Hello,

We run coding courses for schools and want a cardboard programmable robot kit for children of eight and up. They fold an animal figure from card, plug in its electrics and program it by radio from a tablet. In this edition the robot is a weather gauge: one pointer shows temperature, the other humidity. We expect to sell about 20,000 a year. Schools buy them by the classful, so it has to be a cheap product.

Each pointer needs its own dial, at least 50 mm across, and must sweep a half circle within half a second. In other lessons the same drives swing a card arm of about 5 g, up to 100 mm long. We also want a lamp, a beeper and an outlet for a second lamp. Children will mix up the lamp and beeper plugs, put batteries in backwards and hold the pointers still. None of that may do damage.

The sensor for temperature, humidity and air pressure is a separate unit, because we also pin it to toy-brick models. It must stay within 4 by 3 by 1 modules of 8 mm and have two 5 mm pin holes, 16 mm apart. We already stock its 200 mm cable, with four-way HY2.0 plugs.

The finished figure has to fit a shelf space 170 mm wide, 90 mm deep and 150 mm high, and weigh less than 200 g with batteries. It should run on ordinary household batteries. Their cover must need a screwdriver, and its screw must not get lost. Changing them must not tear or unglue anything.

The robot lives in dry classrooms. Children build it with glue, tape and one screwdriver, and card edges must not cut their fingers. It has to pass EN 71-1 and EN IEC 62115.

Kind regards

## Design

**What the loads really are**

The working loads are tiny. A 5 g arm, 100 mm long, has its centre 50 mm out and needs 0.005 × 9.81 × 0.05 = 0.0025 N m. The hard cases come from children: a pointer held against a running motor, a reversed cell, a lamp plugged in where the beeper belongs, and a card figure opened up for every battery change.

**Drives and supply**

A pointer must go to an angle and stay there. A bare geared motor would need its own position sensor and driver. A 9 g micro servo has both inside, so I buy two. At 4.5 V each gives 0.176 × 4.5 / 4.8 = 0.165 N m at stall. I count on a third of that, 0.055 N m, as lasting torque, about twenty times what the arm needs.

The servo runs on 3.5 to 6 V. Two alkaline cells give only 3.0 V, and four fresh ones at 1.6 V give 6.4 V. Three AAA cells in series, 4.5 V, suit it.

**Where two dials fit**

The dials are half discs of 60 mm. With the servos inside a body 72 wide, their shafts could stand at most 57 mm apart and the dials would overlap. So each servo stands upright outside the body, shaft forward. The shafts are then 86.8 mm apart, which leaves 26.8 mm between the dials and makes the figure 147 mm wide.

The body's width follows from the controller: 65 mm, two card walls of 1.5 and 2 mm of room on each side.

**Card that folds small and locks**

The figure is E-flute board, 1.5 mm thick. A 3 mm board would double the outside fold radius from 3 to 6 mm, and a foot 26 wide would keep only 14 mm flat across its top instead of 20.

Steel-rule dies cut all the card pieces. They are cheap for 20,000 sets and cut the tabs and slots in the same stroke. A plain cut in card can cut a finger, so a wave rule of 1.8 mm pitch scallops most exposed edges of every card piece. Body, head and feet hold by tabs, so they need no glue.

**Holding a servo on card**

A foam pad, 20 by 12 mm, sticks each servo to the body's side. Tape alone creeps under a standing weight, so a folded card sleeve goes round the servo, and two tabs carry the weight into slots in the side.

A held pointer is the worst case. With fresh cells, at 4.8 V, the port's fuse takes a little off the stall torque and leaves 0.16 N m, which the pad sees as peel: 6 × 160 / (12 × 20²) = 0.20 MPa. That needs a test.

The dial can't be stuck to the servo's small gear boss alone. A card bracket saddles the boss, hooks into the body's front and is glued along the sleeve. The dial covers it.

**A battery box that children can't misuse**

The cells need a screwed door, so the controller gets a moulded ABS case, 65 by 38 by 26.6 mm, with the cells behind a deck and the circuit board in front. Two lugs and one M2 screw hold the door, and a nylon washer keeps the screw in it.

Each plus contact lies 0.5 mm behind two plastic cheeks. A cell's pip, at least 0.8 mm long, reaches it; a flat end doesn't. A transistor also blocks reversed current. The slide switch is rated at 0.1 A, while two stalled servos draw 2 × 4.5 / 7.7 = 1.2 A, so it only drives a second transistor.

Each servo port has a resettable fuse that opens at 0.5 A. A held servo draws 4.5 / 7.7 = 0.58 A. With part-used cells, at 3.5 V, it draws only 3.5 / 7.7 = 0.45 A, which the fuse may let pass. So the controller also senses each port's current, and after 0.5 s above 0.25 A it switches the port off for 5 s. At the rated speed a half circle takes 0.41 s at 3.5 V, and a servo that stays held is on for only 0.5 / 5.5 = 9% of the time.

The lamp and beeper outlets share one pin-out, and each has a series resistor. A lamp in its own outlet takes (4.5 − 2.0) / 270 = 9 mA. In the beeper's outlet, with fresh cells, it takes (4.8 − 0.1 − 2.0) / 150 = 18 mA, and an ordinary 5 mm lamp bears 20.

**Getting at the cells**

A battery window in the body's back is the obvious way. The door is 60.6 mm wide, so such a window would leave 5.7 mm on each side and cut through more than half the width of the rear flaps, beside the folds that the back locks into.

Instead the head comes off and the controller lifts out. The head's floor rests on the body's rim under two shouldered tongues. The rear tongue is cut free for 26 mm below the rim, so a finger can press it in. Two flaps under the head's floor end 0.3 mm above the controller and keep it in its pocket.

**A sensor on the brick grid**

The case is 32 by 24 by 8 mm, exactly 4 by 3 by 1 modules, with its pin holes on module centres. Two polycarbonate halves clamp the board with one screw. Forty vents lie over the place for the sensing chips, which aren't in the model yet. The unit sticks to the bear's face with foam tape.

**Moulding**

Five pieces are injection moulded: three for the controller, two for the sensor. At this volume the moulds pay for themselves against any process without tooling. They ask for draft and even walls: 2.1 mm with 1° on the controller's sides, 1.2 mm with 1.5° on the sensor's. Only the controller base needs a slide, for the door's lug windows. The battery contacts are stamped from brass strip and nickel plated.

**Leads**

All plugs enter the controller from above. The servo leads climb from the sleeves over the body's rim, and the sensor cable comes in at the head's left side. The head's side slots, 9 mm wide, are open at the foot and run on into its floor. The head therefore comes down over plugged-in leads, and none is threaded through it.

**Order of building**

The factory delivers the controller and the sensor closed. The child:

1. fits the cells and screws the door shut;
2. folds the body, then adds the lamp and the feet, the right one with the beeper already inside;
3. tapes on the servos, slides the sleeves over them and hooks in the brackets;
4. lowers the controller and plugs in the leads;
5. hooks on the head, tilted by 6°, then adds the face and the sensor;
6. sticks on the dials and presses on the pointers before the glue sets, so that each hub centres its dial.

**Check against the brief**

- Size 170 × 90 × 150 mm: met, 147 × 77 × 135.
- Mass under 200 g: met by estimate, about 150 g with cells.
- Dials of 50 mm: met, 60.
- Half circle in 0.5 s: met at 4.5 V, 180 / 560 = 0.32 s. At 3.5 V the rated speed gives 0.41 s, and whether 0.09 s is enough to start and stop has to be timed.
- 5 g arm: met in torque, 0.0025 N m against 0.055. An arm on the front of its horn passes the sensor by only 1 mm, which a splayed servo can use up, so the sensor must sit elsewhere in those lessons. Not met with both arms of 100 mm fitted, since neither can turn fully inward: it meets the other arm at its hub, 86.8 mm away. A question for the buyer: must both do so in one lesson? Then the shafts have to stand some 108 mm apart, an arm's length and room for the other hub, and one arm has to swing in front of the other. The figure would be 108 + 60 = 168 mm wide, which the shelf space just takes. How the body would carry servos so far out has still to be worked out, and the model doesn't have it.
- Programming by radio: to be tested. The Bluetooth module's antenna lies at the end of the controller board, beyond the cells, whose steel would shorten its reach. How far it reaches in a classroom is unproven.
- Lamp, beeper, spare outlet: met.
- Lamp and beeper plugs swapped: met with a typical lamp, 18 mA against 20; its lowest voltage and the resistor's tolerance still have to be counted. The beeper gets quieter as the cells fade.
- Reversed cells: to be tested with several makes.
- Held pointer: to be tested. Below 0.5 × 7.7 = 3.9 V the fuse may not open, and there the controller's own limit cuts the servo off: a held servo draws more than 0.25 A down to 0.25 × 7.7 = 1.9 V, and it needs 3.5 V to run at all. That takes a few more parts on the board. The tape's peel is unproven.
- Temperature, humidity and air pressure: not shown. The chips have to be chosen and their accuracy checked.
- Sensor's size: met at nominal size only, 32 × 24 × 8 mm. The case must be drawn smaller by its moulding tolerance before the moulds are cut.
- Sensor's holes: met, nominally 5 mm, which the draft narrows to 4.9 inside, and 16 apart.
- Stocked sensor cable: met, with a four-way HY2.0 socket at each end.
- Household batteries: met, three AAA cells.
- Glue, tape and one screwdriver: met. The door's screw is the only one that a child turns.
- Screwed battery cover, captive screw: met.
- Battery change without damage: to be tested. Nothing glued has to be parted, but the rear tongue bends each time and the card must bear it. It is also slow, since the head and the controller both come out.
- Edges: to be tested. The wave rule also runs along the dials, face discs, brackets, the switch window, the soles of the feet, the head's top, floor and rear flaps, and the body's back, floor, rim and tongues, which makes the dies a little dearer. Still plain are short runs beside tabs and folds, the flaps under the head's top and above the body's floor and the soles, the sides of the head's back, the sleeves' notches for the leads, the window's corners, holes and slots, the outer rim of the head's floor, the fins before the controller, and the edges that hold a tongue, a key or a hub. Any of these that cuts must get the wave rule or be covered.
- EN 71-1 and EN IEC 62115: to be tested.
- Cost: not costed. Parts, moulds and dies have to be priced for 20,000 a year.

Other weak spots: the card gives, so the servos may splay by a few degrees; if they do, the sleeves must be stiffened. The pointers hold on their splines without a screw and can be pulled off; horn and shaft are bored for one, which should be added. The controller cover and the sensor front have steep shut-offs at their openings, which will wear the moulds.

design.py (build123d, millimetres) builds the pieces and their assembly, and ends with product, the parts list, where each made piece names the folder of its shop programs. Its other words: bodies: what moves as one, the first standing still; joins: how the copies of a body hold; joints: a tree, each at 0 in the pose drawn; holds_by: the pair that keeps a setting, or hand, or load; stops: copies that meet at the end of a range; cables: drawn only; order: each copy with the way it comes from, and how far; show: about six seconds of the product at work; yearly: how many are made in a year; spec: the ratings, loads, sizes and flows of such a product; turn: leaves its place by turning; drives: what moves each axis; tools: tool points with their payload. Part 1 of 2:

FILE: design.py
"""A cardboard teaching robot, built as a weather gauge with its plug-in sensor."""

import math

from build123d import *


# ---- Corrugated board
T = 1.5  # E flute; its flutes and liners are drawn as one solid card
FOLD_R = T  # inside a fold; a crease is a little tighter
FOLD = FOLD_R + T  # outside a fold
PLAY = 0.1  # between two layers, and to each side of a tab
RELIEF = 0.5  # between two folds that meet at a corner
CREASE_CUT = 10  # length of a cut that eases a crease
CREASE_OPEN = 22  # one rule cuts it and the fold opens it; it is a window over so many degrees of the fold
WAVE_PITCH, WAVE_R, WAVE_DEPTH = 1.8, 0.8, 0.3  # the wave rule that keeps edges from cutting fingers
SHOULDER, TAB_HEAD, TAB_LAND, TAB_TIP = 2.5, 6, 1.5, 1  # of a locking tab
SLIT = 3  # the least room between two rules of the die
PAD_L, PAD_W, PAD_T = 20, 12, 1.5  # double-sided foam tape
SENSOR_PAD_L, SENSOR_PAD_W = 14, 8
SENSOR_WIRE, LEAD_WIRE = 1.6, 1

# ---- Body
BODY_W, BODY_D = 72, 46
BODY_H = 56
BODY_SIDE_D = BODY_D - T - PLAY  # the sides and their rear flaps end inside the back
BODY_DUST, BODY_FLAP = 24, 14  # floor flaps and rear flaps
BODY_LOCKS_Z, BODY_LOCK_W, BODY_LOCK_OPEN = (20, 43), 10, 15  # the back's tabs, and the degrees of a rear fold before their slots begin
BODY_CUT, BODY_CUTS_Z = 6, (14.5, 34.5)
FIN_H, FIN_LEAD = 28, 4  # the fins before the controller, and the slope that leads it in
HOOK_W, CATCH_W, CATCH_ROOT_Z = 56, 30, 30  # the front and the rear tongue that hold the head
NECK_SHOULDER, NECK_H, NECK_HEAD = 3.5, T + 3 * PLAY, 10  # of those two
KEY_W, KEY_H, KEY_Y = 7, 3, 37.5  # a tab on each side that keeps the head from sliding back
LAMP_D, LAMP_HOLE_D, LAMP_Z = 5, 5.2, 42
SWITCH_WINDOW, SWITCH_WINDOW_Y, SWITCH_WINDOW_Z = (14, 16), 23.5, 17
LEAD_HOLE_D, LEAD_HOLE_X = 8, 24  # behind each foot

# ---- Head
HEAD_W, HEAD_D, HEAD_H = 80, 57, 64
HEAD_Y, HEAD_Z = (BODY_D - HEAD_D) / 2, 52.5  # its front and its lower edge
HEAD_FLOOR = BODY_H - HEAD_Z  # the floor lies on the body's rim
FLOOR_FRONT, FLOOR_TAB_Y, FLOOR_TAB_W = 4, 12, 12
SPINE_W, LEAD_WAY = 12, (19, 33.5)  # the floor's middle, and the open way for the leads to each side of it
STAY_W, STAY_Y, STAY_GAP = 14, 35.5, 0.3  # two flaps of the floor that keep the controller down
CATCH_ROOM = 4  # the rear tongue gives so far
HEAD_TILT, HEAD_SLIDE = 6, 3.2  # the head goes on so tilted, and slides forward under the front tongue
HEAD_BACK = HEAD_D - T - PLAY
HEAD_TOP_W, RIDGE = 78.5, 1.3  # the top, and the rise of the crease across it
HEAD_DUST, HEAD_FLAP = 11, 12  # top flaps and rear flaps
HEAD_LOCK_Z, HEAD_LOCK_H, LOCK_PROUD = 34.5, 18, 0.4
HEAD_TUCK_Z, HEAD_TUCK_H = 42, 14
HEAD_CUTS_Z = (12.5, 32.5, 52.5)
HEAD_CUTS_Y = (HEAD_D / 2 - CREASE_CUT, HEAD_D / 2 + CREASE_CUT)
SLOT_W, SLOT_TOP = 9, 37.5
SLIT_W, SLIT_H, SLIT_AHEAD = 3, 9, 12
EAR_X, EAR_W, EAR_H, EAR_TIP_R = 20, 31, 17.5, 1.2
INNER_EAR_W, INNER_EAR_H, INNER_EAR_SIDE = 10, 6.5, 2
EAR_TAB_W, INNER_EAR_TAB_W = 12, 6
MUZZLE_W, MUZZLE_H, MUZZLE_Z = 38, 21.5, 67
DISC_D, NOSE_Z, EYE_X, EYE_Z = 11, 72, 16.5, 80.5

# ---- Feet
FOOT_W, FOOT_D, FOOT_H, FOOT_X = 26, 25, 26, 22
FOOT_FRONT_W = 25
FOOT_HOLE_D, FOOT_HOLE_Y = 8, -10.5
FOOT_NOTCH, FOOT_NOTCH_Y = 8, -12  # as tall as the fold that it cuts
FOOT_CUT, FOOT_CUTS_Y = 3.5, (-5.5, -14.5)
FOOT_SLOT_W, FOOT_SLOT_H, FOOT_SLOT_GAP = 12.5, 19.5, 0.2  # the legs of the L-shaped slot, from the foot's corner
FOOT_TOP_TAB, FOOT_SIDE_TAB, FOOT_SHOULDER = 7, 9, 1.5
FOOT_FLAP, FOOT_TUCK_H = 9, 6.5

# ---- 9 g micro servo: z along the shaft, from the back of the case; the case hangs toward -y
SERVO_L, SERVO_W, SERVO_H, SERVO_R = 22.2, 11.8, 22.7, 0.6
SERVO_MID = (SERVO_W - SERVO_L) / 2
FLANGE_L, FLANGE_T, FLANGE_Z = 32, 2.5, 15.9
FLANGE_PITCH, FLANGE_HOLE, FLANGE_SLOT = 28, 2, 1.1
BOSS_D, BOSS_H, IDLER_D, IDLER_Y = 11.4, 4, 5.6, -6
SERVO_SEAMS = (5, FLANGE_Z - 0.2)
SPLINE_D, SPLINE_ROOT, SPLINE_TEETH, SPLINE_H = 4.8, 4.4, 21, 2.8
SPLINE_GRIP = 0.08  # the horn is so much smaller
JOURNAL_D, JOURNAL_L = 5, 6
SERVO_LEAD_Z = 4
HUB_D, HUB_H, HORN_T, HORN_LIFT = 7.2, 4, 1.5, 0.5
HORN_ROOT_W, HORN_TIP_D, HORN_L = 6, 4.1, 14.6
HORN_HOLE, HORN_HOLES, HORN_PITCH = 0.8, 6, 2
HORN_SCREW_D, HORN_BORE_D, HORN_BORE_H = 2.3, 4.8, 1
AXIS_X, AXIS_Z = BODY_W / 2 + PAD_T + SERVO_W / 2, 38
SERVO_BACK_Y = 15.2
SWING = 90
SERVO_VOLTS, SERVO_STALL, SERVO_SPEED = 4.8, 0.176, 600  # 1.8 kgf cm, and 60 degrees in 0.1 s
SERVO_OHMS, SERVO_FUSE_OHMS = 7, 0.7  # a stalled servo, and the cold fuse of its port
VOLTS = 4.5

# ---- Servo sleeve, dial and its bracket
SLEEVE_GAP, SLEEVE_TONGUE, SLEEVE_TIP_R = 0.3, 22, 1
SLEEVE_W, SLEEVE_H = PAD_T + SERVO_W + SLEEVE_GAP + T, SERVO_L + 2 * (SLEEVE_GAP + T)
SLEEVE_NOTCH = (9.7, SERVO_LEAD_Z + LEAD_WIRE)  # open toward the body, so that the sleeve slides on past the lead
SLEEVE_TAB_W, SLEEVE_TAB_L = 6.5, 6
SLEEVE_TAB_Z = SLEEVE_NOTCH[1] + SLEEVE_TAB_W / 2
DIAL_D, DIAL_T, DIAL_DROP, DIAL_NOTCH_D = 60, 1, 1.5, 8
DIAL_Y = SERVO_BACK_Y - SERVO_H - BOSS_H  # its back
BRACKET_Z, BRACKET_H, BRACKET_X = AXIS_Z - 1, 18, 28  # lower edge, height and inner leg
BRACKET_LEG_H, BRACKET_TAB_W, BRACKET_TAB_Z = 12, 8, 45
BRACKET_END_Y, BRACKET_END_H = 12, 6  # of the outer leg

# ---- Sensor: x from the socket end, z from the back face
SENSOR_L, SENSOR_W, SENSOR_H, SENSOR_R, SENSOR_EDGE = 32, 24, 8, 4, 1
SENSOR_SEAM, SENSOR_DRAFT = 2.8, 1.5
SENSOR_WALL = 1.2
PIN_HOLE_D, PIN_HOLE_X, PIN_HOLE_PITCH = 5, 12, 16  # for toy-brick pins
PIN_RECESS_W, PIN_RECESS_H = 6.2, 0.9
PIN_BOSS_W, PIN_TUBE_D = 8.4, 7.2  # behind a recess, and round a hole
VENT_L, VENT_W, VENT_X, VENT_PITCH, VENT_ROW_PITCH = 2, 1, 23, 3, 2
VENT_GRIDS = ((4, 5), (5, 4))  # vents in a row, and rows; the two grids interlock
LABEL_L, LABEL_W, LABEL_H, LABEL_X = 12, 16, 0.1, 23
SENSOR_BOARD_T, SENSOR_BOARD_L, SENSOR_BOARD_W = 0.8, 29, 19
SENSOR_BOSS_D, SENSOR_SCREW_D, SENSOR_SCREW_L, SENSOR_PILOT = 4.4, 2, 6, 1.7
SENSOR_SCREW_HEAD, SENSOR_SINK_D = 3.8, 4.4
SENSOR_SCREW_Z = SENSOR_SEAM + 2 * SENSOR_SCREW_D - SENSOR_SCREW_L  # sunk until two diameters of thread grip
SENSOR_RIBS_X, SENSOR_RIB = (5.5, 25), (1, 1)  # locate the halves
SENSOR_X, SENSOR_Z = -40.5, 86.7

# ---- Sockets: width, depth, height, pins, pitch
GROVE = (10, 7, 5.2, 4, 2)  # HY2.0-4P
PH2 = (5.9, 7.6, 4.8, 2, 2)  # JST PH, 2 ways
SERVO3 = (7.9, 14, 2.6, 3, 2.54)  # JR servo plug, on an angled pin header
SOCKET_WALL, SOCKET_FLOOR, SOCKET_ROOF, SOCKET_BORE, SOCKET_PIN = 0.7, 0.6, 1.2, 5.5, 0.6
PLUG_OUT, PLUG_KEY_L, PLUG_RIB, PIN_GRIP = 1.5, 3.5, 0.8, 0.05
SERVO_BEVEL, SERVO_PORT_PLAY = 0.7, 0.15  # two bevelled edges key a JR plug
HEADER_PIN, HEADER_HOLE, HEADER_TAIL = 0.64, 1, 3
HEADER_NECK, HEADER_REACH = 1.5, 6  # from its legs to its body, and from the body to the pins' tips

# ---- Controller: z from the battery door, sockets along +y
CASE_L, CASE_W, CASE_H, CASE_R = 65, 38, 26.6, 3
WALL, SKIN, RIB, DRAFT = 2.1, 1.6, 1.2, 1
CORNER, LEAD_IN = 0.5, 0.3  # inside a moulding, and where a part enters
SEAM_Z, LIP_H, LIP_T, LIP_PLAY = 17, 1.5, 1, 0.15
DECK_Z = 12.6
BAY_L, BAY_W = 61, 33.6
DOOR_L, DOOR_W, DOOR_T, DOOR_PLAY = 60.6, 34.8, 1.5, 0.2
LUG_W, LUG_T, LUG_OUT, LUG_ROOT = 4, 1.3, 1.6, 2.5
DOOR_SCREW_X, DOOR_SCREW_D, DOOR_SCREW_L = -25.8, 2, 5
DOOR_CUP_D, DOOR_CUP_H, DOOR_SEAT = 7.2, 3, 1.7
WASHER_D, WASHER_T = 4, 0.4
INSERT_D, INSERT_L, INSERT_BOSS_D, INSERT_Z = 3, 4, 6, DOOR_CUP_H + WASHER_T
CELL_D, CELL_L, CELL_PITCH, CELL_Z = 10.3, 44.3, 11, 7.1  # IEC LR03 (AAA)
CELLS = ((-1, -CELL_PITCH), (1, 0), (-1, CELL_PITCH))  # each cell's minus end and its y; it stands on a spring there
CELL_RIB_H = 3
MARK_L, MARK_W, MARK_H, MARK_PLUS, MARK_MINUS = 4, 1, 0.3, 6, 15  # polarity marks, and how far they lie from the contacts
SPRING_D, SPRING_WIRE, SPRING_COILS, SPRING_FITTED, SPRING_FREE = 4.5, 0.5, 4, 4.5, 6.7  # its end coil bears on an LR03's flat minus contact, 4.3 across at least
CONTACT_T, CONTACT_W, CONTACT_H = 0.4, 9, DECK_Z - DOOR_CUP_H - 0.2
CONTACT_BARB, CONTACT_BARB_L, CONTACT_BARBS = 0.35, 1.5, (2.5, 5.5)  # height, length, and places from the deck
EMBOSS_D, EMBOSS_H = 1.6, 0.8  # meets a cell's pip, or centres a spring
CHEEK_PROUD, CHEEK_GAP = 0.5, 4.6  # an LR03's pip, 0.8 long at least and 3.8 across at most, passes the cheeks; its flat end doesn't
BACK_RIB = 1
TAIL_W, TAIL_H, TAIL_IN, TAIL_HOLE = 1, 7.4, 2.5, 1.3
PLUS_X = 28.9  # backs of the contacts at the two ends of the bay
MINUS_X = PLUS_X - EMBOSS_H - CELL_L - SPRING_FITTED - 2 * CONTACT_T
END_X = {1: PLUS_X, -1: MINUS_X}
BOARD_L, BOARD_W, BOARD_T = 60.4, 33.4, 1.6
BOARD_TOP = SEAM_Z + BOARD_T
CASE_SCREWS, CASE_SCREW_D, CASE_SCREW_L, CASE_PILOT = ((-7, 0), (19, 0)), 2.2, 9.5, 1.7
CASE_SCREW_HOLE, CUP_D, CUP_BORE, COVER_BOSS_D = 2.5, 7.6, 4.8, 4.8
BOARD_RIBS_X = (-17, 0, 17)
PORT_GAP, PORT_PLAY = 1.6, 0.25
PORTS = {"temperature": SERVO3, "sensor": GROVE, "lamp": PH2, "spare lamp": PH2, "buzzer": PH2, "humidity": SERVO3}
PORT_ROW = sum(kind[0] + PORT_GAP for kind in PORTS.values()) - PORT_GAP
PORT_X = {name: sum(k[0] + PORT_GAP for k in list(PORTS.values())[:i]) + (kind[0] - PORT_ROW) / 2 for i, (name, kind) in enumerate(PORTS.items())}
SERVO_PORTS = ("temperature", "humidity")
HEADER_Y = CASE_W / 2 - LEAD_IN - HEADER_REACH  # the face of a header's body; its pins end inside the case
HEADER_LEGS_Y = HEADER_Y - SERVO3[4] - HEADER_NECK
TAILS = ((PLUS_X - CONTACT_T / 2, CELL_PITCH - TAIL_IN), (MINUS_X + CONTACT_T / 2, TAIL_IN - CELL_PITCH))
SWITCH_L, SWITCH_W, SWITCH_H, SWITCH_X, SWITCH_Y = 8.6, 4.4, 4.7, 27.9, -5
SWITCH_ANCHORS, SWITCH_ANCHOR_D = 8.2, 1.5  # OS102011MA1QN1
KNOB, KNOB_L, SWITCH_TRAVEL = 2, 4, 2
CASE_Y = BODY_SIDE_D - T - PLAY  # where the door's face lies in the body
CASE_Z = 2 * T + PLAY + CASE_W / 2
BUZZER_D, BUZZER_H, BUZZER_PITCH = 12.2, 6.5, 5
RADIO = (16, 10, 2.2)  # its antenna lies at the -x end of the board, beyond the cells

SIDES = (-1, 1)
BASE = (Align.CENTER, Align.CENTER, Align.MIN)
UP = (Align.CENTER, Align.MIN)


# ---- Sketches that the card pieces share
def folded(plane, *corners):
    """The section of a folded strip; its outer face runs anticlockwise through the corners."""
    corners = [Vector(corner) for corner in corners]
    left = [(b - a).normalized().rotate(Axis.Z, 90) for a, b in zip(corners, corners[1:])]
    centres = [p + (m + n) * FOLD / (1 + m.dot(n)) for p, m, n in zip(corners[1:], left, left[1:])]
    with BuildSketch(plane) as section:
        with BuildLine():
            for radius in (FOLD, FOLD_R):
                start = corners[0] + left[0] * (FOLD - radius)
                for centre, m, n in zip(centres, left, left[1:]):
                    Line(start, centre - m * radius)
                    start = centre - n * radius
                    ThreePointArc(centre - m * radius, centre - (m + n).normalized() * radius, start)
                Line(start, corners[-1] + left[-1] * (FOLD - radius))
            for k in (0, -1):
                Line(corners[k], corners[k] + left[k] * T)
        make_face()
    return section.sketch


def walls(width, depth, flap, z):
    """The plan of a box's front, its two sides and their rear flaps."""
    x = width / 2
    return folded(Plane.XY.offset(z), (flap - x, depth), (-x, depth), (-x, 0), (x, 0), (x, depth), (x - flap, depth))


def crease_cut(plane, centre, toward):
    """The wedge that a cut takes out of a fold about that centre."""
    with BuildSketch(plane) as wedge:
        Polygon(centre, *(Vector(centre) + Vector(2 * FOLD, 0).rotate(Axis.Z, toward + s * CREASE_OPEN / 2) for s in SIDES), align=None)
    return wedge.sketch


def tab(plane, width, sides=(), shoulder=SHOULDER, neck=T + PLAY, head=TAB_HEAD):
    """A tab from y = 0: a neck that lies in a slot, and a head with a square shoulder on each of the given sides."""
    x, tip = width / 2, neck + head
    locking = [(x, 0), (x, neck), (x + shoulder, neck), (x + shoulder, neck + TAB_LAND), (x - TAB_TIP, tip)]
    plain = [(x, 0), (x, tip - TAB_TIP), (x - TAB_TIP, tip)]
    left, right = ([(s * u, v) for u, v in (locking if s in sides else plain)] for s in SIDES)
    with BuildSketch(plane) as outline:
        Polygon(*right, *reversed(left), align=None)
    return outline.sketch


def tucks(x, y, z, width, neck, inward):
    """A pair of locking tabs that fold forward from a panel whose outer face lies at y; their own outer faces lie at +-x.
    They grow from its outer edges, or, if inward, from the inner edges of two flaps."""
    way = -1 if inward else 1
    corners = [(x, y - FOLD - PLAY), (x, y), (x - way * (FOLD + PLAY), y)][::way]
    with BuildPart() as tabs:
        extrude(folded(Plane.XY.offset(z), *corners), amount=width / 2, both=True)
        extrude(tab(Plane((x, y - FOLD, z), (0, 0, 1), (1, 0, 0)), width, SIDES, neck=neck), amount=-way * T)
        mirror(about=Plane.YZ)
    return tabs.part


def wave(plane, start, end):
    """The bites of the wave rule along a straight edge; the board lies to the left of it."""
    run = Vector(end) - Vector(start)
    way, count = run.normalized(), int(run.length / WAVE_PITCH)
    middle = Vector(start) + run / 2 + way.rotate(Axis.Z, -90) * (WAVE_R - WAVE_DEPTH)
    with BuildSketch(plane) as bites:
        with Locations(*(middle + way * WAVE_PITCH * (k - (count - 1) / 2) for k in range(count))):
            Circle(WAVE_R)
    return bites.sketch


def across(y):
    """The plane at y, with x to the right and z up; its normal points to -y."""
    return Plane.XZ.offset(-y)


def waves(plane, *corners, side=1):
    """The same along a row of edges; side -1 mirrors them in the plane's y axis."""
    corners = [(side * u, v) for u, v in corners][::side]
    with BuildSketch(plane) as bites:
        for start, end in zip(corners, corners[1:]):
            add(wave(Plane.XY, start, end))
    return bites.sketch


def round_wave(diameter, arc=360):
    """The places of such bites along a round edge, from angle 0 on."""
    count = round(math.radians(arc) * diameter / 2 / WAVE_PITCH)
    return PolarLocations(diameter / 2 + WAVE_R - WAVE_DEPTH, count, arc / 2 / count, arc)


# ---- Card pieces
def make_body():
    flat_x, flap_z = BODY_W / 2 - FOLD, T + PLAY
    wall_z, lock_x, fin_x = flap_z + FOLD, BODY_W / 2 - T - PLAY, flat_x - BODY_DUST - FOLD
    fin_y = CASE_Y - CASE_H - 2 * PLAY
    with BuildPart() as body:
        # Front, floor and back are one strip.
        extrude(folded(Plane.YZ, (0, BODY_H), (0, 0), (BODY_D, 0), (BODY_D, BODY_H)), amount=flat_x, both=True)
        with Locations(*((s * lock_x, BODY_D, FOLD) for s in SIDES)):
            Box(2 * FOLD, 2 * T, BODY_H, align=BASE, mode=Mode.SUBTRACT)
        extrude(walls(BODY_W, BODY_SIDE_D, BODY_FLAP, wall_z), amount=BODY_H - wall_z, dir=(0, 0, 1))
        # The controller stands in a pocket: on the floor flaps, between their fins, the rear flaps and the back's tabs
        with BuildPart():
            extrude(folded(across(FOLD + RELIEF), (fin_x + FOLD, flap_z), (BODY_W / 2, flap_z), (BODY_W / 2, wall_z + T)), amount=BODY_SIDE_D - 2 * (FOLD + RELIEF), dir=(0, 1, 0))
            extrude(folded(across(FOLD + RELIEF), (fin_x, wall_z + T), (fin_x, flap_z), (fin_x + FOLD + T, flap_z)), amount=fin_y - FOLD - RELIEF, dir=(0, 1, 0))
            with BuildSketch(Plane.YZ.offset(fin_x)) as fin:
                with Locations((FOLD + RELIEF, wall_z + T)):
                    Rectangle(fin_y - FOLD - RELIEF, FIN_H - wall_z - T, align=(Align.MIN, Align.MIN))
                chamfer(fin.vertices().group_by(Axis.Y)[-1].sort_by(Axis.X)[-1], FIN_LEAD)
            extrude(amount=T)
            mirror(about=Plane.YZ)
        # Four tabs of the back pass slots in the rear folds; their shoulders bend back on the way in and lock behind
        centre = Vector(flat_x, BODY_SIDE_D - FOLD)
        start = centre + Vector(FOLD + 2 * PLAY, 0).rotate(Axis.Z, BODY_LOCK_OPEN)
        for z in BODY_LOCKS_Z:
            with BuildSketch(Plane.XY.offset(z)):
                Polygon(centre, start, (start.X, BODY_SIDE_D), (lock_x - FOLD, BODY_SIDE_D), (lock_x - FOLD, centre.Y), align=None)
                mirror(about=Plane.YZ)
            extrude(amount=BODY_LOCK_W / 2 + 2 * PLAY, both=True, mode=Mode.SUBTRACT)
            add(tucks(lock_x, BODY_D, z, BODY_LOCK_W, T + PLAY - 4 * PLAY, inward=False))
        # The head's floor lies under the shoulders of two tongues. A finger presses the rear one in, to take the head off
        for y, width in ((T, HOOK_W), (BODY_D, CATCH_W)):
            extrude(tab(across(y).shift_origin((0, y, BODY_H)), width, SIDES, NECK_SHOULDER, NECK_H, NECK_HEAD), amount=T)
            tip = [(width / 2 + NECK_SHOULDER, BODY_H + NECK_H + TAB_LAND), (width / 2 - TAB_TIP, BODY_H + NECK_H + NECK_HEAD)]
            extrude(waves(across(y), *tip, *((-u, v) for u, v in reversed(tip))), amount=T, mode=Mode.SUBTRACT)
        with BuildSketch(across(BODY_D)):
            with Locations((0, BODY_H)), GridLocations(CATCH_W + SLIT, 1, 2, 1):
                SlotOverall(2 * (BODY_H - CATCH_ROOT_Z), SLIT, rotation=90)
            split(bisect_by=Plane.XZ.offset(-BODY_H))
        extrude(amount=T, mode=Mode.SUBTRACT)
        for s in SIDES:
            extrude(tab(Plane((s * (BODY_W - T) / 2, KEY_Y, BODY_H), (0, 1, 0), (1, 0, 0)), KEY_W, neck=0, head=KEY_H), amount=T / 2, both=True)
            for z in BODY_CUTS_Z:
                extrude(crease_cut(Plane.XY.offset(z), (s * flat_x, FOLD), s * 45 - 90), amount=BODY_CUT / 2, both=True, mode=Mode.SUBTRACT)
        # Lamp hole, and for each foot an L-shaped slot and a lead hole
        slot_x, slot_z, slot_w = FOOT_X - FOOT_W / 2 - FOOT_SLOT_GAP, FOOT_H + FOOT_SLOT_GAP, T + FOOT_SLOT_GAP + PLAY
        with BuildSketch(Plane.XZ):
            with Locations((slot_x, slot_z)):
                Rectangle(FOOT_SLOT_GAP + FOOT_SLOT_W + PLAY, slot_w, align=(Align.MIN, Align.MAX))
                Rectangle(slot_w, FOOT_SLOT_GAP + FOOT_SLOT_H + PLAY, align=(Align.MIN, Align.MAX))
            with Locations((LEAD_HOLE_X, FOOT_H / 2)):
                Circle(LEAD_HOLE_D / 2)
            # A slot for each dial's bracket
            with Locations((BRACKET_X + T / 2, BRACKET_TAB_Z + SHOULDER / 2)):
                Rectangle(T + 2 * PLAY, BRACKET_TAB_W + SHOULDER + 2 * PLAY)
            mirror(about=Plane.YZ)
            with Locations((0, LAMP_Z)):
                Circle(LAMP_HOLE_D / 2)
        extrude(amount=-T, mode=Mode.SUBTRACT)
        # Slots for the servo sleeves
        with BuildSketch(*(Plane.YZ.offset(s * (BODY_W - T) / 2) for s in SIDES)):
            with Locations((SERVO_BACK_Y - SLEEVE_TAB_Z, AXIS_Z + SERVO_MID)), GridLocations(1, SLEEVE_H - T, 1, 2):
                Rectangle(SLEEVE_TAB_W + 2 * PLAY, T + 2 * PLAY)
        extrude(amount=T / 2, both=True, mode=Mode.SUBTRACT)
        # Window for the power switch
        with BuildSketch(Plane.YZ.offset(BODY_W / 2)):
            with Locations((SWITCH_WINDOW_Y, SWITCH_WINDOW_Z)):
                RectangleRounded(*SWITCH_WINDOW, FOLD)
            half_y, half_z = (size / 2 for size in SWITCH_WINDOW)
            for s in SIDES:
                add(wave(Plane.XY, *((SWITCH_WINDOW_Y + s * half_y, SWITCH_WINDOW_Z - k * s * (half_z - FOLD)) for k in SIDES)))
                add(wave(Plane.XY, *((SWITCH_WINDOW_Y + k * s * (half_y - FOLD), SWITCH_WINDOW_Z + s * half_z) for k in SIDES)))
        extrude(amount=-T, mode=Mode.SUBTRACT)
        # The wave rule along the back and its slits, the rear flaps, the floor and the rim
        back_x, flap_x, slit_x, slit_z = lock_x - FOLD, BODY_W / 2 - BODY_FLAP, CATCH_W / 2, CATCH_ROOT_Z + SLIT / 2
        lock_ends = [z + s * BODY_LOCK_W / 2 for z in BODY_LOCKS_Z for s in SIDES]
        for s in SIDES:
            for plane, *run in (
                (across(BODY_D), (back_x, FOLD), (back_x, lock_ends[0])),
                (across(BODY_D), (back_x, lock_ends[1]), (back_x, lock_ends[2])),
                (across(BODY_D), (back_x, lock_ends[3]), (back_x, BODY_H), (slit_x + SLIT, BODY_H), (slit_x + SLIT, slit_z)),
                (across(BODY_D), (slit_x, slit_z), (slit_x, BODY_H)),
                (across(BODY_SIDE_D), (flat_x, BODY_H), (flap_x, BODY_H), (flap_x, wall_z)),
                (across(T), (flat_x, BODY_H), (HOOK_W / 2, BODY_H)),
                (Plane.XY, (flat_x, FOLD), (flat_x, BODY_D - FOLD)),
            ):
                extrude(waves(plane, *run, side=s), amount=T, mode=Mode.SUBTRACT)
            extrude(wave(Plane.YZ.offset(s * BODY_W / 2), (KEY_Y - KEY_W / 2, BODY_H), (FOLD, BODY_H)), amount=-s * T, mode=Mode.SUBTRACT)
    return body.part


def make_head():
    flat_x, middle = HEAD_W / 2 - FOLD, HEAD_D / 2
    flap_z = HEAD_H - T - PLAY
    wall_z, tuck_x = flap_z - FOLD, HEAD_W / 2 - HEAD_FLAP - FOLD
    with BuildPart() as head:
        # Face, top, back and floor are one strip; only the top runs out over the sides.
        extrude(folded(Plane.YZ, (FLOOR_FRONT, HEAD_FLOOR), (HEAD_BACK, HEAD_FLOOR), (HEAD_BACK, HEAD_H), (middle, HEAD_H + RIDGE), (0, HEAD_H), (0, 0)), amount=HEAD_TOP_W / 2, both=True)
        with Locations(*((s * HEAD_W / 2, middle, 0) for s in SIDES)):
            Box(2 * FOLD, HEAD_D, HEAD_H - FOLD, align=BASE, mode=Mode.SUBTRACT)
        extrude(walls(HEAD_W, HEAD_D, HEAD_FLAP, 0), amount=wall_z, dir=(0, 0, 1))
        # Top flaps
        flap = folded(across(FOLD + RELIEF), (HEAD_W / 2, wall_z - T), (HEAD_W / 2, flap_z), (HEAD_W / 2 - HEAD_DUST, flap_z))
        mirror(extrude(flap, amount=HEAD_BACK - 2 * (FOLD + RELIEF), dir=(0, 1, 0)), Plane.YZ)
        # The back's tabs lie in slots of the rear folds.
        with Locations(*((s * HEAD_W / 2, HEAD_D, HEAD_LOCK_Z) for s in SIDES)):
            Box(2 * FOLD, 2 * (FOLD + PLAY), HEAD_LOCK_H + 2 * PLAY, mode=Mode.SUBTRACT)
        with Locations((0, HEAD_BACK - T / 2, HEAD_LOCK_Z)):
            Box(HEAD_W + 2 * LOCK_PROUD, T, HEAD_LOCK_H)
        # The rear flaps lock into the back, and two tabs of the floor into the sides
        with Locations(*((s * (tuck_x + SLIT / 2 - PLAY), HEAD_BACK - T / 2, HEAD_TUCK_Z) for s in SIDES)):
            Box(SLIT, T, HEAD_TUCK_H + 4 * PLAY, mode=Mode.SUBTRACT)
        add(tucks(tuck_x, HEAD_D, HEAD_TUCK_Z, HEAD_TUCK_H, 2 * PLAY, inward=True))
        with Locations(*((s * (HEAD_W - T) / 2, FLOOR_TAB_Y, HEAD_FLOOR + T / 2) for s in SIDES)):
            Box(T, FLOOR_TAB_W + 4 * PLAY, T + 2 * PLAY, mode=Mode.SUBTRACT)
        with Locations((0, FLOOR_TAB_Y, HEAD_FLOOR)):
            Box(HEAD_W + 2 * LOCK_PROUD, FLOOR_TAB_W, T, align=BASE)
        for s in SIDES:
            for z in HEAD_CUTS_Z:
                extrude(crease_cut(Plane.XY.offset(z), (s * flat_x, FOLD), s * 45 - 90), amount=CREASE_CUT / 2, both=True, mode=Mode.SUBTRACT)
            for y in HEAD_CUTS_Y:
                cut = extrude(crease_cut(across(y), (s * flat_x, wall_z), 90 - s * 45), amount=CREASE_CUT / 2, both=True, mode=Mode.PRIVATE)
                add(split(cut, Plane.XY.offset(flap_z), Keep.BOTTOM, mode=Mode.PRIVATE), mode=Mode.SUBTRACT)
        # Cable slot and the slit beside it; the slot's open foot, and those of the right side
        with BuildSketch(*(Plane.YZ.offset(s * (HEAD_W - T) / 2) for s in SIDES)):
            with Locations((middle, 0)):
                Rectangle(SLOT_W, SLOT_TOP - SLOT_W / 2, align=UP)
            with Locations((middle, SLOT_TOP - SLOT_W / 2)):
                Circle(SLOT_W / 2)
            with Locations((middle - SLIT_AHEAD, SLOT_TOP - SLIT_H / 2)):
                Rectangle(SLIT_W, SLIT_H)
            for s in SIDES:
                add(wave(Plane.XY, *[(middle - s * SLOT_W / 2, z) for z in (0, SLOT_TOP - SLOT_W / 2)][::s]))
                add(wave(Plane.XY, *[(middle + s * y, 0) for y in (SLOT_W / 2 + RELIEF, middle - FOLD)][::s]))
        extrude(amount=T / 2, both=True, mode=Mode.SUBTRACT)
        extrude(wave(Plane.XZ, (-flat_x, 0), (flat_x, 0)), amount=-T, mode=Mode.SUBTRACT)
        # Slots for the ears, and the hole for a second lamp
        with BuildSketch(Plane.XY.offset(HEAD_H - T / 2)):
            with Locations((EAR_X - SHOULDER / 2, middle - PLAY)):
                Rectangle(EAR_TAB_W + SHOULDER + 2 * PLAY, T + 2 * PLAY, align=UP)
            with Locations((EAR_X, middle - T - PLAY)):
                Rectangle(INNER_EAR_TAB_W + 2 * PLAY, T + PLAY, align=UP)
            mirror(about=Plane.YZ)
            with Locations((0, middle)):
                Circle(LAMP_HOLE_D / 2)
        extrude(amount=FOLD, mode=Mode.SUBTRACT)
        # The ways for the leads open into the cable slots, so that the head comes down over them and none is threaded
        catch_x, catch_y = CATCH_W / 2 + PLAY, BODY_D - HEAD_Y + PLAY
        with BuildSketch(Plane.XY.offset(HEAD_FLOOR)):
            with Locations((SPINE_W / 2, LEAD_WAY[0])):
                Rectangle(flat_x - SPINE_W / 2, LEAD_WAY[1] - LEAD_WAY[0], align=(Align.MIN, Align.MIN))
                Rectangle(STAY_W + 2 * SLIT, STAY_Y + FOLD - LEAD_WAY[0], align=(Align.MIN, Align.MIN))
            # Notches for the body's two keys and its front tongue
            with Locations((BODY_W / 2 - T - 2 * PLAY, KEY_Y - HEAD_Y)):
                Rectangle(SLIT, KEY_W + 4 * PLAY, align=(Align.MIN, Align.CENTER))
            with Locations((0, FLOOR_FRONT)):
                Rectangle(HOOK_W / 2 + PLAY, T + PLAY - HEAD_Y - FLOOR_FRONT, align=(Align.MIN, Align.MIN))
            # The slanted sides of this window lead the rear tongue aside until its shoulders have passed
            Polygon((0, catch_y - CATCH_ROOM - T), (catch_x + CATCH_ROOM, catch_y - CATCH_ROOM - T), (catch_x + CATCH_ROOM, catch_y - CATCH_ROOM),
                    (catch_x, catch_y), (catch_x, HEAD_BACK), (0, HEAD_BACK), align=None)
            mirror(about=Plane.YZ)
        extrude(amount=FOLD, mode=Mode.SUBTRACT)
        # Stays that stand over the controller
        stay = folded(Plane.YZ.offset(SPINE_W / 2 + SLIT), (STAY_Y + FOLD + T, HEAD_FLOOR + T), (STAY_Y, HEAD_FLOOR + T), (STAY_Y, CASE_Z + CASE_W / 2 + STAY_GAP - HEAD_Z))
        mirror(extrude(stay, amount=STAY_W, dir=(1, 0, 0)), Plane.YZ)
        # The wave rule along the top, the rear flaps, the stays and the floor's openings
        floor, flap_x, stay_x = Plane.XY.offset(HEAD_FLOOR), HEAD_W / 2 - HEAD_FLAP, SPINE_W / 2 + SLIT
        way_x, stay_root, stay_end = stay_x + STAY_W + SLIT, HEAD_FLOOR + T - FOLD, CASE_Z + CASE_W / 2 + STAY_GAP - HEAD_Z
        tuck_low, tuck_high = (HEAD_TUCK_Z + s * HEAD_TUCK_H / 2 for s in SIDES)
        window_x, window_y = catch_x + CATCH_ROOM, catch_y - CATCH_ROOM - T
        extrude(wave(floor, (window_x, window_y), (-window_x, window_y)), amount=T, mode=Mode.SUBTRACT)
        for s in SIDES:
            for plane, depth, *run in (
                (Plane.XY.offset(flap_z + PLAY / 2), FOLD, (HEAD_TOP_W / 2, FOLD), (HEAD_TOP_W / 2, HEAD_BACK - FOLD)),
                (across(HEAD_D), T, (flat_x, wall_z), (flap_x, wall_z), (flap_x, tuck_high)),
                (across(HEAD_D), T, (flap_x, tuck_low), (flap_x, 0), (flat_x, 0)),
                (across(STAY_Y), -T, (stay_x, stay_root), (stay_x, stay_end), (stay_x + STAY_W, stay_end), (stay_x + STAY_W, stay_root)),
                (floor, T, (flat_x, LEAD_WAY[0]), (SPINE_W / 2, LEAD_WAY[0]), (SPINE_W / 2, STAY_Y + FOLD)),
                (floor, T, (way_x, STAY_Y + FOLD), (way_x, LEAD_WAY[1]), (flat_x, LEAD_WAY[1])),
            ):
                extrude(waves(plane, *run, side=s), amount=depth, mode=Mode.SUBTRACT)
    return head.part


def make_right_foot():
    """Its inner side is -x, and its open back lies on y = 0."""
    x, side_d, flap_z = FOOT_W / 2, FOOT_D - FOLD - RELIEF, T + PLAY
    tuck_x = x - T - PLAY
    with BuildPart() as foot:
        # Top, front and sole are one strip; the sides hang from the top.
        extrude(folded(Plane.YZ, (-side_d, FOOT_H), (-FOOT_D, FOOT_H), (-FOOT_D, 0), (-side_d - PLAY, 0)), amount=FOOT_FRONT_W / 2, both=True)
        with Locations(*((s * x, -side_d, FOOT_H) for s in SIDES)):
            Box(2 * FOLD, 2 * RELIEF, 2 * T, mode=Mode.SUBTRACT)
        extrude(folded(Plane.XZ, (x - FOOT_FLAP, flap_z), (x, flap_z), (x, FOOT_H), (-x, FOOT_H), (-x, flap_z), (FOOT_FLAP - x, flap_z)), amount=side_d, dir=(0, -1, 0))
        # The sides end in flaps above the sole; its two tongues tuck into the slots of their folds
        with Locations(*((s * x, FOOT_NOTCH_Y, flap_z) for s in SIDES)):
            Box(2 * (x - tuck_x + FOLD - 4 * PLAY), FOOT_NOTCH, FOLD, align=BASE, mode=Mode.SUBTRACT)
        with Locations((0, -FOOT_D + FOLD, 0)):
            Box(2 * (tuck_x - FOLD), side_d, T, align=(Align.CENTER, Align.MIN, Align.MIN))
        extrude(folded(across(FOOT_NOTCH_Y), (-tuck_x, FOOT_TUCK_H), (-tuck_x, 0), (tuck_x, 0), (tuck_x, FOOT_TUCK_H)), amount=FOOT_NOTCH / 2 - PLAY, both=True)
        for s in SIDES:
            for y in FOOT_CUTS_Y:
                extrude(crease_cut(across(y), (s * (x - FOLD), FOOT_H - FOLD), 90 - s * 45), amount=FOOT_CUT / 2, both=True, mode=Mode.SUBTRACT)
            extrude(wave(across(-FOOT_D), *[(s * FOOT_FRONT_W / 2, z) for z in (FOLD, FOOT_H - FOLD)][::s]), amount=-T, mode=Mode.SUBTRACT)
            # The sole, before and behind its tongues
            sole_x, sole_y = tuck_x - FOLD, -side_d - PLAY
            for run in (((FOOT_FRONT_W / 2, sole_y), (sole_x, sole_y), (sole_x, FOOT_NOTCH_Y - FOOT_NOTCH / 2)),
                        ((sole_x, FOOT_NOTCH_Y + FOOT_NOTCH / 2), (sole_x, side_d - FOOT_D + FOLD))):
                extrude(waves(Plane.XY, *run, side=s), amount=T, mode=Mode.SUBTRACT)
        for start in (-x, x - T):
            extrude(wave(Plane.YZ.offset(start), (-side_d, FOOT_H - FOLD), (-side_d, flap_z + FOLD)), amount=T, mode=Mode.SUBTRACT)
        # Tabs for the body's L-shaped slot; the open box racks at its creases to let their shoulders in
        extrude(tab(Plane((FOOT_SLOT_W - FOOT_TOP_TAB / 2 - x, 0, FOOT_H - T)), FOOT_TOP_TAB, (1,), FOOT_SHOULDER), amount=T)
        extrude(tab(Plane((-x, 0, FOOT_H - FOOT_SLOT_H + FOOT_SIDE_TAB / 2), (0, 0, -1), (1, 0, 0)), FOOT_SIDE_TAB, (1,), FOOT_SHOULDER), amount=T)
        with BuildSketch(Plane.YZ.offset(-x)):
            with Locations((FOOT_HOLE_Y, FOOT_H / 2)):
                Circle(FOOT_HOLE_D / 2)
        extrude(amount=T, mode=Mode.SUBTRACT)
    return foot.part


def make_left_foot():
    with BuildPart() as foot:
        add(make_right_foot())
        mirror(about=Plane.YZ, mode=Mode.REPLACE)
    return foot.part


def make_servo_sleeve():
    """A channel about the servo, with x from the body's side and z from the servo's back."""
    x, y = SLEEVE_W, SLEEVE_H / 2
    with BuildPart() as sleeve:
        extrude(folded(Plane.XY, (0, -y), (x, -y), (x, y), (0, y)), amount=FLANGE_Z - 2 * PLAY, dir=(0, 0, 1))
        # The outer wall runs on past the servo's flanges.
        with BuildSketch(Plane.YZ.offset(x - T)) as tongue:
            Rectangle(SLEEVE_H - 2 * FOLD, SLEEVE_TONGUE, align=UP)
            fillet(tongue.vertices().group_by(Axis.Y)[-1], SLEEVE_TIP_R)
        extrude(amount=T)
        extrude(wave(Plane.YZ.offset(x - T), (y - FOLD - SLEEVE_TIP_R, SLEEVE_TONGUE), (FOLD + SLEEVE_TIP_R - y, SLEEVE_TONGUE)), amount=T, mode=Mode.SUBTRACT)
        extrude(wave(Plane.YZ.offset(x - T), (FOLD - y, 0), (y - FOLD, 0)), amount=T, mode=Mode.SUBTRACT)
        # The lead's notch, and the tabs that carry the servo's weight into the body's side
        Box(SLEEVE_NOTCH[0], SLEEVE_H, SLEEVE_NOTCH[1], align=(Align.MIN, Align.CENTER, Align.MIN), mode=Mode.SUBTRACT)
        for face_y in (y - T, -y):
            extrude(tab(Plane((0, face_y, SLEEVE_TAB_Z), (0, 0, -1), (0, 1, 0)), SLEEVE_TAB_W, neck=0, head=SLEEVE_TAB_L), amount=T)
    return sleeve.part


def make_right_dial_bracket():
    """A channel behind the dial, with x from the body's middle. It saddles the servo's gear boss, hooks into the body's front and lies along the sleeve"""
    outer_x, top = BODY_W / 2 + SLEEVE_W + T, BRACKET_Z + BRACKET_H
    with BuildPart() as bracket:
        extrude(folded(Plane.XY.offset(BRACKET_Z), (BRACKET_X, 0), (BRACKET_X, DIAL_Y), (outer_x, DIAL_Y), (outer_x, BRACKET_END_Y)), amount=BRACKET_H, dir=(0, 0, 1))
        # The inner leg passes under the head; the outer one tapers.
        with Locations((BRACKET_X, DIAL_Y, BRACKET_Z + BRACKET_LEG_H)):
            Box(FOLD, -DIAL_Y, BRACKET_H, align=Align.MIN, mode=Mode.SUBTRACT)
        with BuildSketch(Plane.YZ.offset(outer_x)):
            Polygon((DIAL_Y + FOLD + SLIT, top), (BRACKET_END_Y, BRACKET_Z + BRACKET_END_H), (BRACKET_END_Y, top), align=None)
        extrude(amount=-T, mode=Mode.SUBTRACT)
        extrude(tab(Plane((BRACKET_X, 0, BRACKET_TAB_Z), (0, 0, -1), (1, 0, 0)), BRACKET_TAB_W, (1,)), amount=T)
        with BuildSketch(across(DIAL_Y)):
            with Locations((AXIS_X, AXIS_Z)):
                SlotCenterPoint((0, -BOSS_D / 2), (0, 0), BOSS_D + 2 * PLAY)
        extrude(amount=-T, mode=Mode.SUBTRACT)
        # The wave rule along all but the hook and the saddle
        fold_y, inner_x, leg_top = DIAL_Y + FOLD, BRACKET_X + FOLD, BRACKET_Z + BRACKET_LEG_H
        for plane, depth, *run in (
            (Plane.YZ.offset(BRACKET_X), T, (fold_y, BRACKET_Z), (0, BRACKET_Z)),
            (Plane.YZ.offset(BRACKET_X), T, (0, leg_top), (fold_y, leg_top)),
            (Plane.YZ.offset(outer_x), -T, (fold_y, BRACKET_Z), (BRACKET_END_Y, BRACKET_Z), (BRACKET_END_Y, BRACKET_Z + BRACKET_END_H), (fold_y + SLIT, top), (fold_y, top)),
            (across(DIAL_Y), -T, (outer_x - FOLD, top), (inner_x, top), (inner_x, leg_top)),
            (across(DIAL_Y), -T, (inner_x, BRACKET_Z), (AXIS_X - BOSS_D / 2 - PLAY, BRACKET_Z)),
        ):
            extrude(waves(plane, *run), amount=depth, mode=Mode.SUBTRACT)
    return bracket.part


def make_left_dial_bracket():
    with BuildPart() as bracket:
        add(make_right_dial_bracket())
        mirror(about=Plane.YZ, mode=Mode.REPLACE)
    return bracket.part


def make_ear():
    corners = [(EAR_W / 2, 0), (0, EAR_H + EAR_TIP_R / 2), (-EAR_W / 2, 0)]
    with BuildPart() as ear:
        with BuildSketch() as outline:
            Polygon(*corners, align=None)
            fillet(outline.vertices().sort_by(Axis.Y)[-1], EAR_TIP_R)
        extrude(amount=T)
        for start, end in zip(corners, corners[1:]):
            extrude(wave(Plane.XY, Vector(start) * 0.95 + Vector(end) * 0.05, Vector(start) * 0.05 + Vector(end) * 0.95), amount=T, mode=Mode.SUBTRACT)
        # Its hook slides under the head's top
        extrude(tab(Plane.XY.rotated((0, 0, 180)), EAR_TAB_W, (-1,)), amount=T)
    return ear.part


def make_inner_ear():
    x = INNER_EAR_W / 2
    with BuildPart() as ear:
        with BuildSketch() as outline:
            Polygon((x, 0), (x, INNER_EAR_SIDE), (0, INNER_EAR_H), (-x, INNER_EAR_SIDE), (-x, 0), align=None)
            fillet(outline.vertices().filter_by_position(Axis.Y, INNER_EAR_SIDE, INNER_EAR_H), EAR_TIP_R)
        extrude(amount=T)
        for s in SIDES:
            extrude(wave(Plane.XY, *[(s * x, INNER_EAR_SIDE), (0, INNER_EAR_H)][::s]), amount=T, mode=Mode.SUBTRACT)
        # It stands on two shoulders and is stuck to the ear, which its tab then keeps from sliding back
        extrude(tab(Plane.XY.rotated((0, 0, 180)), INNER_EAR_TAB_W, neck=0), amount=T)
    return ear.part


def make_muzzle():
    rim = Edge.make_ellipse(MUZZLE_W / 2, MUZZLE_H / 2)
    count = 4 * round(rim.length / WAVE_PITCH / 4)
    with BuildPart() as muzzle:
        with BuildSketch():
            Ellipse(MUZZLE_W / 2, MUZZLE_H / 2)
            with Locations(*(rim @ (k / count) + (rim % (k / count)).rotate(Axis.Z, -90) * (WAVE_R - WAVE_DEPTH) for k in range(count))):
                Circle(WAVE_R, mode=Mode.SUBTRACT)
        extrude(amount=T)
    return muzzle.part


def make_face_disc():
    with BuildPart() as disc:
        with BuildSketch():
            Circle(DISC_D / 2)
            with round_wave(DISC_D):
                Circle(WAVE_R, mode=Mode.SUBTRACT)
        extrude(amount=T)
    return disc.part


def make_dial():
    """Its origin lies on the servo's axis."""
    with BuildPart() as dial:
        with BuildSketch():
            with Locations((0, -DIAL_DROP)):
                Circle(DIAL_D / 2)
                Rectangle(DIAL_D, DIAL_D, align=(Align.CENTER, Align.MAX), mode=Mode.SUBTRACT)
                with round_wave(DIAL_D, 180):
                    Circle(WAVE_R, mode=Mode.SUBTRACT)
            SlotCenterPoint((0, -DIAL_DROP), (0, 0), DIAL_NOTCH_D, mode=Mode.SUBTRACT)
        extrude(amount=DIAL_T)
        for s in SIDES:
            extrude(waves(Plane.XY, (-DIAL_D / 2, -DIAL_DROP), (-DIAL_NOTCH_D / 2, -DIAL_DROP), side=s), amount=DIAL_T, mode=Mode.SUBTRACT)
    return dial.part


# ---- Mouldings
def pocket(outline, depth):
    """A drafted hollow with a rounded floor; depth runs along z."""
    with BuildPart() as hollow:
        extrude(outline, amount=depth, taper=DRAFT)
        fillet(hollow.faces().sort_by(Axis.Z)[-1 if depth > 0 else 0].edges(), CORNER)
    return hollow.part


# ---- Sensor
def sensor_outline(z, inset=0):
    with BuildSketch(Plane.XY.offset(z)) as outline:
        with Locations((SENSOR_L / 2, 0)):
            RectangleRounded(SENSOR_L - 2 * inset, SENSOR_W - 2 * inset, SENSOR_R - inset)
    return outline.sketch


def pin_circles(z, diameter):
    with BuildSketch(Plane.XY.offset(z)) as circles:
        with Locations((PIN_HOLE_X, 0)), GridLocations(1, PIN_HOLE_PITCH, 1, 2):
            Circle(diameter / 2)
    return circles.sketch


def pin_lobes(z, width, reach):
    """Round about each pin hole, and open toward the nearer side as far as reach."""
    with BuildSketch(Plane.XY.offset(z)) as lobes:
        with Locations((PIN_HOLE_X, PIN_HOLE_PITCH / 2)):
            Rectangle(width, reach - PIN_HOLE_PITCH / 2, align=UP)
            with BuildSketch(mode=Mode.PRIVATE) as half:
                Circle(width / 2)
                split(bisect_by=Plane.XZ)
            add(half.sketch)
        mirror(about=Plane.XZ)
    return lobes.sketch


def sensor_shell(face_z):
    """Half of the case, from the seam to its outer face, with the two pin holes."""
    way = 1 if face_z > SENSOR_SEAM else -1
    depth, floor_z = abs(face_z - SENSOR_SEAM), face_z - way * SENSOR_WALL
    with BuildPart() as shell:
        extrude(sensor_outline(SENSOR_SEAM), amount=way * depth, taper=SENSOR_DRAFT)
        fillet(shell.faces().sort_by(Axis.Z)[::way][-1].edges(), SENSOR_EDGE)
        add(pocket(sensor_outline(SENSOR_SEAM, SENSOR_WALL), floor_z - SENSOR_SEAM), mode=Mode.SUBTRACT)
        extrude(pin_lobes(floor_z, PIN_BOSS_W, (SENSOR_W - SENSOR_WALL) / 2), amount=-way * PIN_RECESS_H, taper=DRAFT)
        extrude(pin_circles(floor_z, PIN_TUBE_D), amount=SENSOR_SEAM - floor_z, taper=DRAFT / 2)
        extrude(pin_lobes(face_z, PIN_RECESS_W, SENSOR_W), amount=-way * PIN_RECESS_H, mode=Mode.SUBTRACT)
        extrude(pin_circles(face_z, PIN_HOLE_D), amount=-way * depth, taper=DRAFT / 2, mode=Mode.SUBTRACT)
    return shell.part


def sensor_socket_notch():
    with BuildPart() as notch:
        with BuildSketch(Plane.XY.offset(SENSOR_SEAM)):
            Rectangle(2 * (GROVE[1] + 2 * PLAY), GROVE[0] + 4 * PLAY)
        extrude(amount=SENSOR_H - SENSOR_SEAM, taper=DRAFT)
    return notch.part


def make_sensor_front():
    ceiling = SENSOR_H - SENSOR_WALL
    rib_y = SENSOR_W / 2 - SENSOR_WALL - PLAY
    with BuildPart() as front:
        add(sensor_shell(SENSOR_H))
        add(sensor_socket_notch(), mode=Mode.SUBTRACT)
        with BuildSketch(Plane.XY.offset(ceiling)):
            for grid in VENT_GRIDS:
                with Locations((VENT_X, 0)), GridLocations(VENT_PITCH, 2 * VENT_ROW_PITCH, *grid):
                    SlotOverall(VENT_L, VENT_W)
        extrude(amount=SENSOR_WALL, mode=Mode.SUBTRACT)
        # Screw boss
        with BuildSketch(Plane.XY.offset(ceiling)):
            with Locations((PIN_HOLE_X, 0)):
                Circle(SENSOR_BOSS_D / 2)
        extrude(amount=SENSOR_SEAM - ceiling, taper=DRAFT)
        with Locations((PIN_HOLE_X, 0, SENSOR_SEAM)):
            Cylinder(SENSOR_PILOT / 2, 2 * SENSOR_SCREW_D + RELIEF, align=BASE, mode=Mode.SUBTRACT)
        # Ribs on the side walls reach into the back half
        ribs = [(x, s * (rib_y - SENSOR_RIB[1] / 2)) for x in SENSOR_RIBS_X for s in SIDES]
        with BuildSketch(Plane.XY.offset(ceiling)):
            with Locations(*((x, y + math.copysign(SENSOR_RIB[1] / 4, y)) for x, y in ribs)):
                Rectangle(SENSOR_RIB[0] + 2 * PLAY, 1.5 * SENSOR_RIB[1] + 2 * PLAY)
        extrude(amount=SENSOR_SEAM - ceiling, taper=DRAFT)
        with BuildSketch(Plane.XY.offset(SENSOR_SEAM)):
            with Locations(*ribs):
                Rectangle(*SENSOR_RIB)
        extrude(amount=-SENSOR_BOARD_T)
    return front.part


def make_sensor_back():
    seat = SENSOR_SEAM - SENSOR_BOARD_T
    with BuildPart() as back:
        add(sensor_shell(0))
        with Locations((LABEL_X, 0, 0)):
            Box(LABEL_L, LABEL_W, LABEL_H, align=BASE, mode=Mode.SUBTRACT)
        # The board lies on the screw's boss and two bars
        with BuildSketch(Plane.XY.offset(SENSOR_WALL)):
            with Locations((PIN_HOLE_X, 0)):
                Circle(SENSOR_SINK_D / 2 + RELIEF)
            with Locations((SENSOR_L / 2, 0)), GridLocations(SENSOR_BOARD_L - 2 * SENSOR_R, 1, 2, 1):
                Rectangle(SENSOR_RIB[1], GROVE[0])
        extrude(amount=seat - SENSOR_WALL)
        sink_z = SENSOR_SCREW_Z - (SENSOR_SINK_D - SENSOR_SCREW_HEAD) / 2
        with Locations(Plane((PIN_HOLE_X, 0, sink_z), z_dir=(0, 0, -1))):
            CounterSinkHole(SENSOR_SCREW_D / 2 + PLAY, SENSOR_SINK_D / 2, counter_sink_angle=90)
    return back.part


def make_sensor_board():
    with BuildPart() as board:
        with BuildSketch():
            with Locations((SENSOR_L / 2, 0)):
                RectangleRounded(SENSOR_BOARD_L, SENSOR_BOARD_W, 2)
            add(pin_lobes(0, PIN_BOSS_W + 2 * PLAY, SENSOR_W), mode=Mode.SUBTRACT)
            with Locations((PIN_HOLE_X, 0)):
                Circle(SENSOR_SCREW_D / 2 + PLAY, mode=Mode.SUBTRACT)
        extrude(amount=SENSOR_BOARD_T)
    return board.part


# ---- Controller
def case_outline(z, inset=0):
    with BuildSketch(Plane.XY.offset(z)) as outline:
        RectangleRounded(CASE_L - 2 * inset, CASE_W - 2 * inset, CASE_R - inset)
    return outline.sketch


def lug_windows():
    with BuildPart() as windows:
        with BuildSketch(Plane.YZ.offset(CASE_L / 2)):
            with Locations((0, DOOR_T - PLAY)), GridLocations(CELL_PITCH, 1, 2, 1):
                Rectangle(LUG_W + 2 * DOOR_PLAY, LUG_T + 3 * DOOR_PLAY, align=UP)
        extrude(amount=-WALL - PLAY)
    return windows.part

def contact_ribs(end):
    """The ribs that hold the contacts at one end of the bay, each from x to x and y to y."""
    back, places = END_X[end], (-CELL_PITCH, 0, CELL_PITCH)
    wall, side = back + end * (BACK_RIB + RIB / 2 if end < 0 else WALL), (BAY_W + RIB) / 2
    face, front = back - end * (CONTACT_T + PLAY / 2), back - end * (CONTACT_T + EMBOSS_H + CHEEK_PROUD)
    edge = CONTACT_W / 2 + PLAY
    # Cheeks stand before the plates, to each side of a pip or a spring.
    gaps = [y + s * (SPRING_D / 2 + LEAD_IN if (end, y) in CELLS else CHEEK_GAP / 2) for y in places for s in SIDES]
    cheeks = [(front, face, *ys) for ys in zip([-side, *gaps[1::2]], [*gaps[::2], side])]
    # The plates' barbs bite into a guide at each side of the bay, and into the one that parts the two plates.
    guides = [(front, wall, *ys) for ys in ((-side, -CELL_PITCH - edge), (CELL_PITCH + edge, side), (end * edge, end * (CELL_PITCH - edge)))]
    return [*cheeks, *guides, *((back, wall, y - RIB / 2, y + RIB / 2) for y in places)]


def make_controller_base():
    deck_top, rib_z = DECK_Z + SKIN, DOOR_CUP_H
    with BuildPart() as base:
        extrude(case_outline(SEAM_Z), amount=-SEAM_Z, taper=DRAFT)
        extrude(case_outline(SEAM_Z, WALL - LIP_T), amount=LIP_H)
        add(pocket(case_outline(SEAM_Z + LIP_H, WALL), deck_top - SEAM_Z - LIP_H), mode=Mode.SUBTRACT)
        # Battery bay, with a ledge along each side for the door
        with BuildSketch(mode=Mode.PRIVATE) as bay:
            RectangleRounded(BAY_L, BAY_W, 1)
        add(pocket(bay.sketch, DECK_Z), mode=Mode.SUBTRACT)
        with BuildSketch():
            RectangleRounded(DOOR_L + 2 * DOOR_PLAY + 2 * PLAY, DOOR_W + 2 * DOOR_PLAY, 1)
        extrude(amount=DOOR_T, mode=Mode.SUBTRACT)
        # From the deck hang the bay's end wall, the ribs that hold the contacts and the door screw's boss.
        end_wall = (MINUS_X - BACK_RIB - RIB, MINUS_X - BACK_RIB, -(BAY_W + RIB) / 2, (BAY_W + RIB) / 2)
        for x0, x1, y0, y1 in (end_wall, *contact_ribs(-1), *contact_ribs(1)):
            with BuildSketch(Plane.XY.offset(DECK_Z)):
                with Locations(((x0 + x1) / 2, (y0 + y1) / 2)):
                    Rectangle(abs(x1 - x0), abs(y1 - y0))
            extrude(amount=rib_z - DECK_Z, taper=DRAFT / 2)
        add(lug_windows(), mode=Mode.SUBTRACT)
        with BuildSketch(Plane.XY.offset(DECK_Z)):
            with Locations((DOOR_SCREW_X, 0)):
                Circle(INSERT_BOSS_D / 2)
        extrude(amount=INSERT_Z - DECK_Z, taper=DRAFT / 2)
        with Locations(Plane((DOOR_SCREW_X, 0, INSERT_Z), z_dir=(0, 0, -1))):
            CounterSinkHole(INSERT_D / 2, INSERT_D / 2 + LEAD_IN, INSERT_L, 90)
        with BuildSketch(Plane.XY.offset(INSERT_Z + INSERT_L)):
            with Locations((DOOR_SCREW_X, 0)):
                Circle(CASE_SCREW_HOLE / 2)
        extrude(amount=DECK_Z - INSERT_Z - INSERT_L, taper=DRAFT, mode=Mode.SUBTRACT)
        # Ribs between the cells
        with BuildSketch(Plane.XY.offset(DECK_Z)):
            with Locations(((PLUS_X + MINUS_X) / 2, 0)), GridLocations(1, CELL_PITCH, 1, 2):
                Rectangle(CELL_L - 2 * SPRING_FITTED, RIB)
        extrude(amount=-CELL_RIB_H, taper=DRAFT)
        # A plus and a minus sign under each cell
        with BuildSketch(Plane.XY.offset(DECK_Z)):
            for end, y in CELLS:
                with Locations((END_X[end] - end * MARK_MINUS, y), (END_X[-end] + end * MARK_PLUS, y)):
                    Rectangle(MARK_W, MARK_L)
                with Locations((END_X[-end] + end * MARK_PLUS, y)):
                    Rectangle(MARK_L, MARK_W)
        extrude(amount=MARK_H, mode=Mode.SUBTRACT)
        # Only the two terminals' tails pass the deck.
        with BuildSketch(Plane.XY.offset(DECK_Z)):
            with Locations(*((x + math.copysign((RIB - CONTACT_T - PLAY) / 2, x), y) for x, y in TAILS)):
                Rectangle(RIB, TAIL_W + 2 * LEAD_IN)
        extrude(amount=SKIN, mode=Mode.SUBTRACT)
        # The board lies on two screw cups and six ribs.
        with BuildSketch(Plane.XY.offset(deck_top)):
            with Locations(*CASE_SCREWS):
                Circle(CUP_D / 2)
            with Locations(*((x, s * (CASE_W / 2 - WALL - RIB / 2)) for x in BOARD_RIBS_X for s in SIDES)):
                Rectangle(RIB, 2 * RIB)
        extrude(amount=SEAM_Z - deck_top, taper=DRAFT)
        with Locations(*(Plane((x, y, DECK_Z), z_dir=(0, 0, -1)) for x, y in CASE_SCREWS)):
            CounterBoreHole(CASE_SCREW_HOLE / 2, CUP_BORE / 2, SEAM_Z - SKIN - DECK_Z, SEAM_Z - DECK_Z)
    return base.part


def cover_notches():
    """The openings for the six sockets and the switch's knob. A servo's has the bevels of its plug, which goes in only one way round."""
    with BuildPart() as notches:
        for name, (width, _, height, *_) in PORTS.items():
            play = SERVO_PORT_PLAY if name in SERVO_PORTS else PORT_PLAY
            with BuildPart() as notch:
                with BuildSketch(Plane.XY.offset(SEAM_Z)):
                    with Locations((PORT_X[name], CASE_W / 2)):
                        Rectangle(width + 2 * play, 2 * (WALL + RELIEF))
                extrude(amount=BOARD_T + height + play, taper=DRAFT / 2)
                if name in SERVO_PORTS:
                    chamfer(notch.faces().sort_by(Axis.Z)[-1].edges().filter_by(Axis.Y), SERVO_BEVEL + PLAY)
        with BuildSketch(Plane.XY.offset(SEAM_Z)):
            with Locations((CASE_L / 2, SWITCH_Y)):
                Rectangle(2 * (WALL + RELIEF), KNOB + SWITCH_TRAVEL + 4 * PORT_PLAY)
        extrude(amount=BOARD_T + (SWITCH_H + KNOB) / 2 + 2 * PORT_PLAY, taper=DRAFT)
    return notches.part
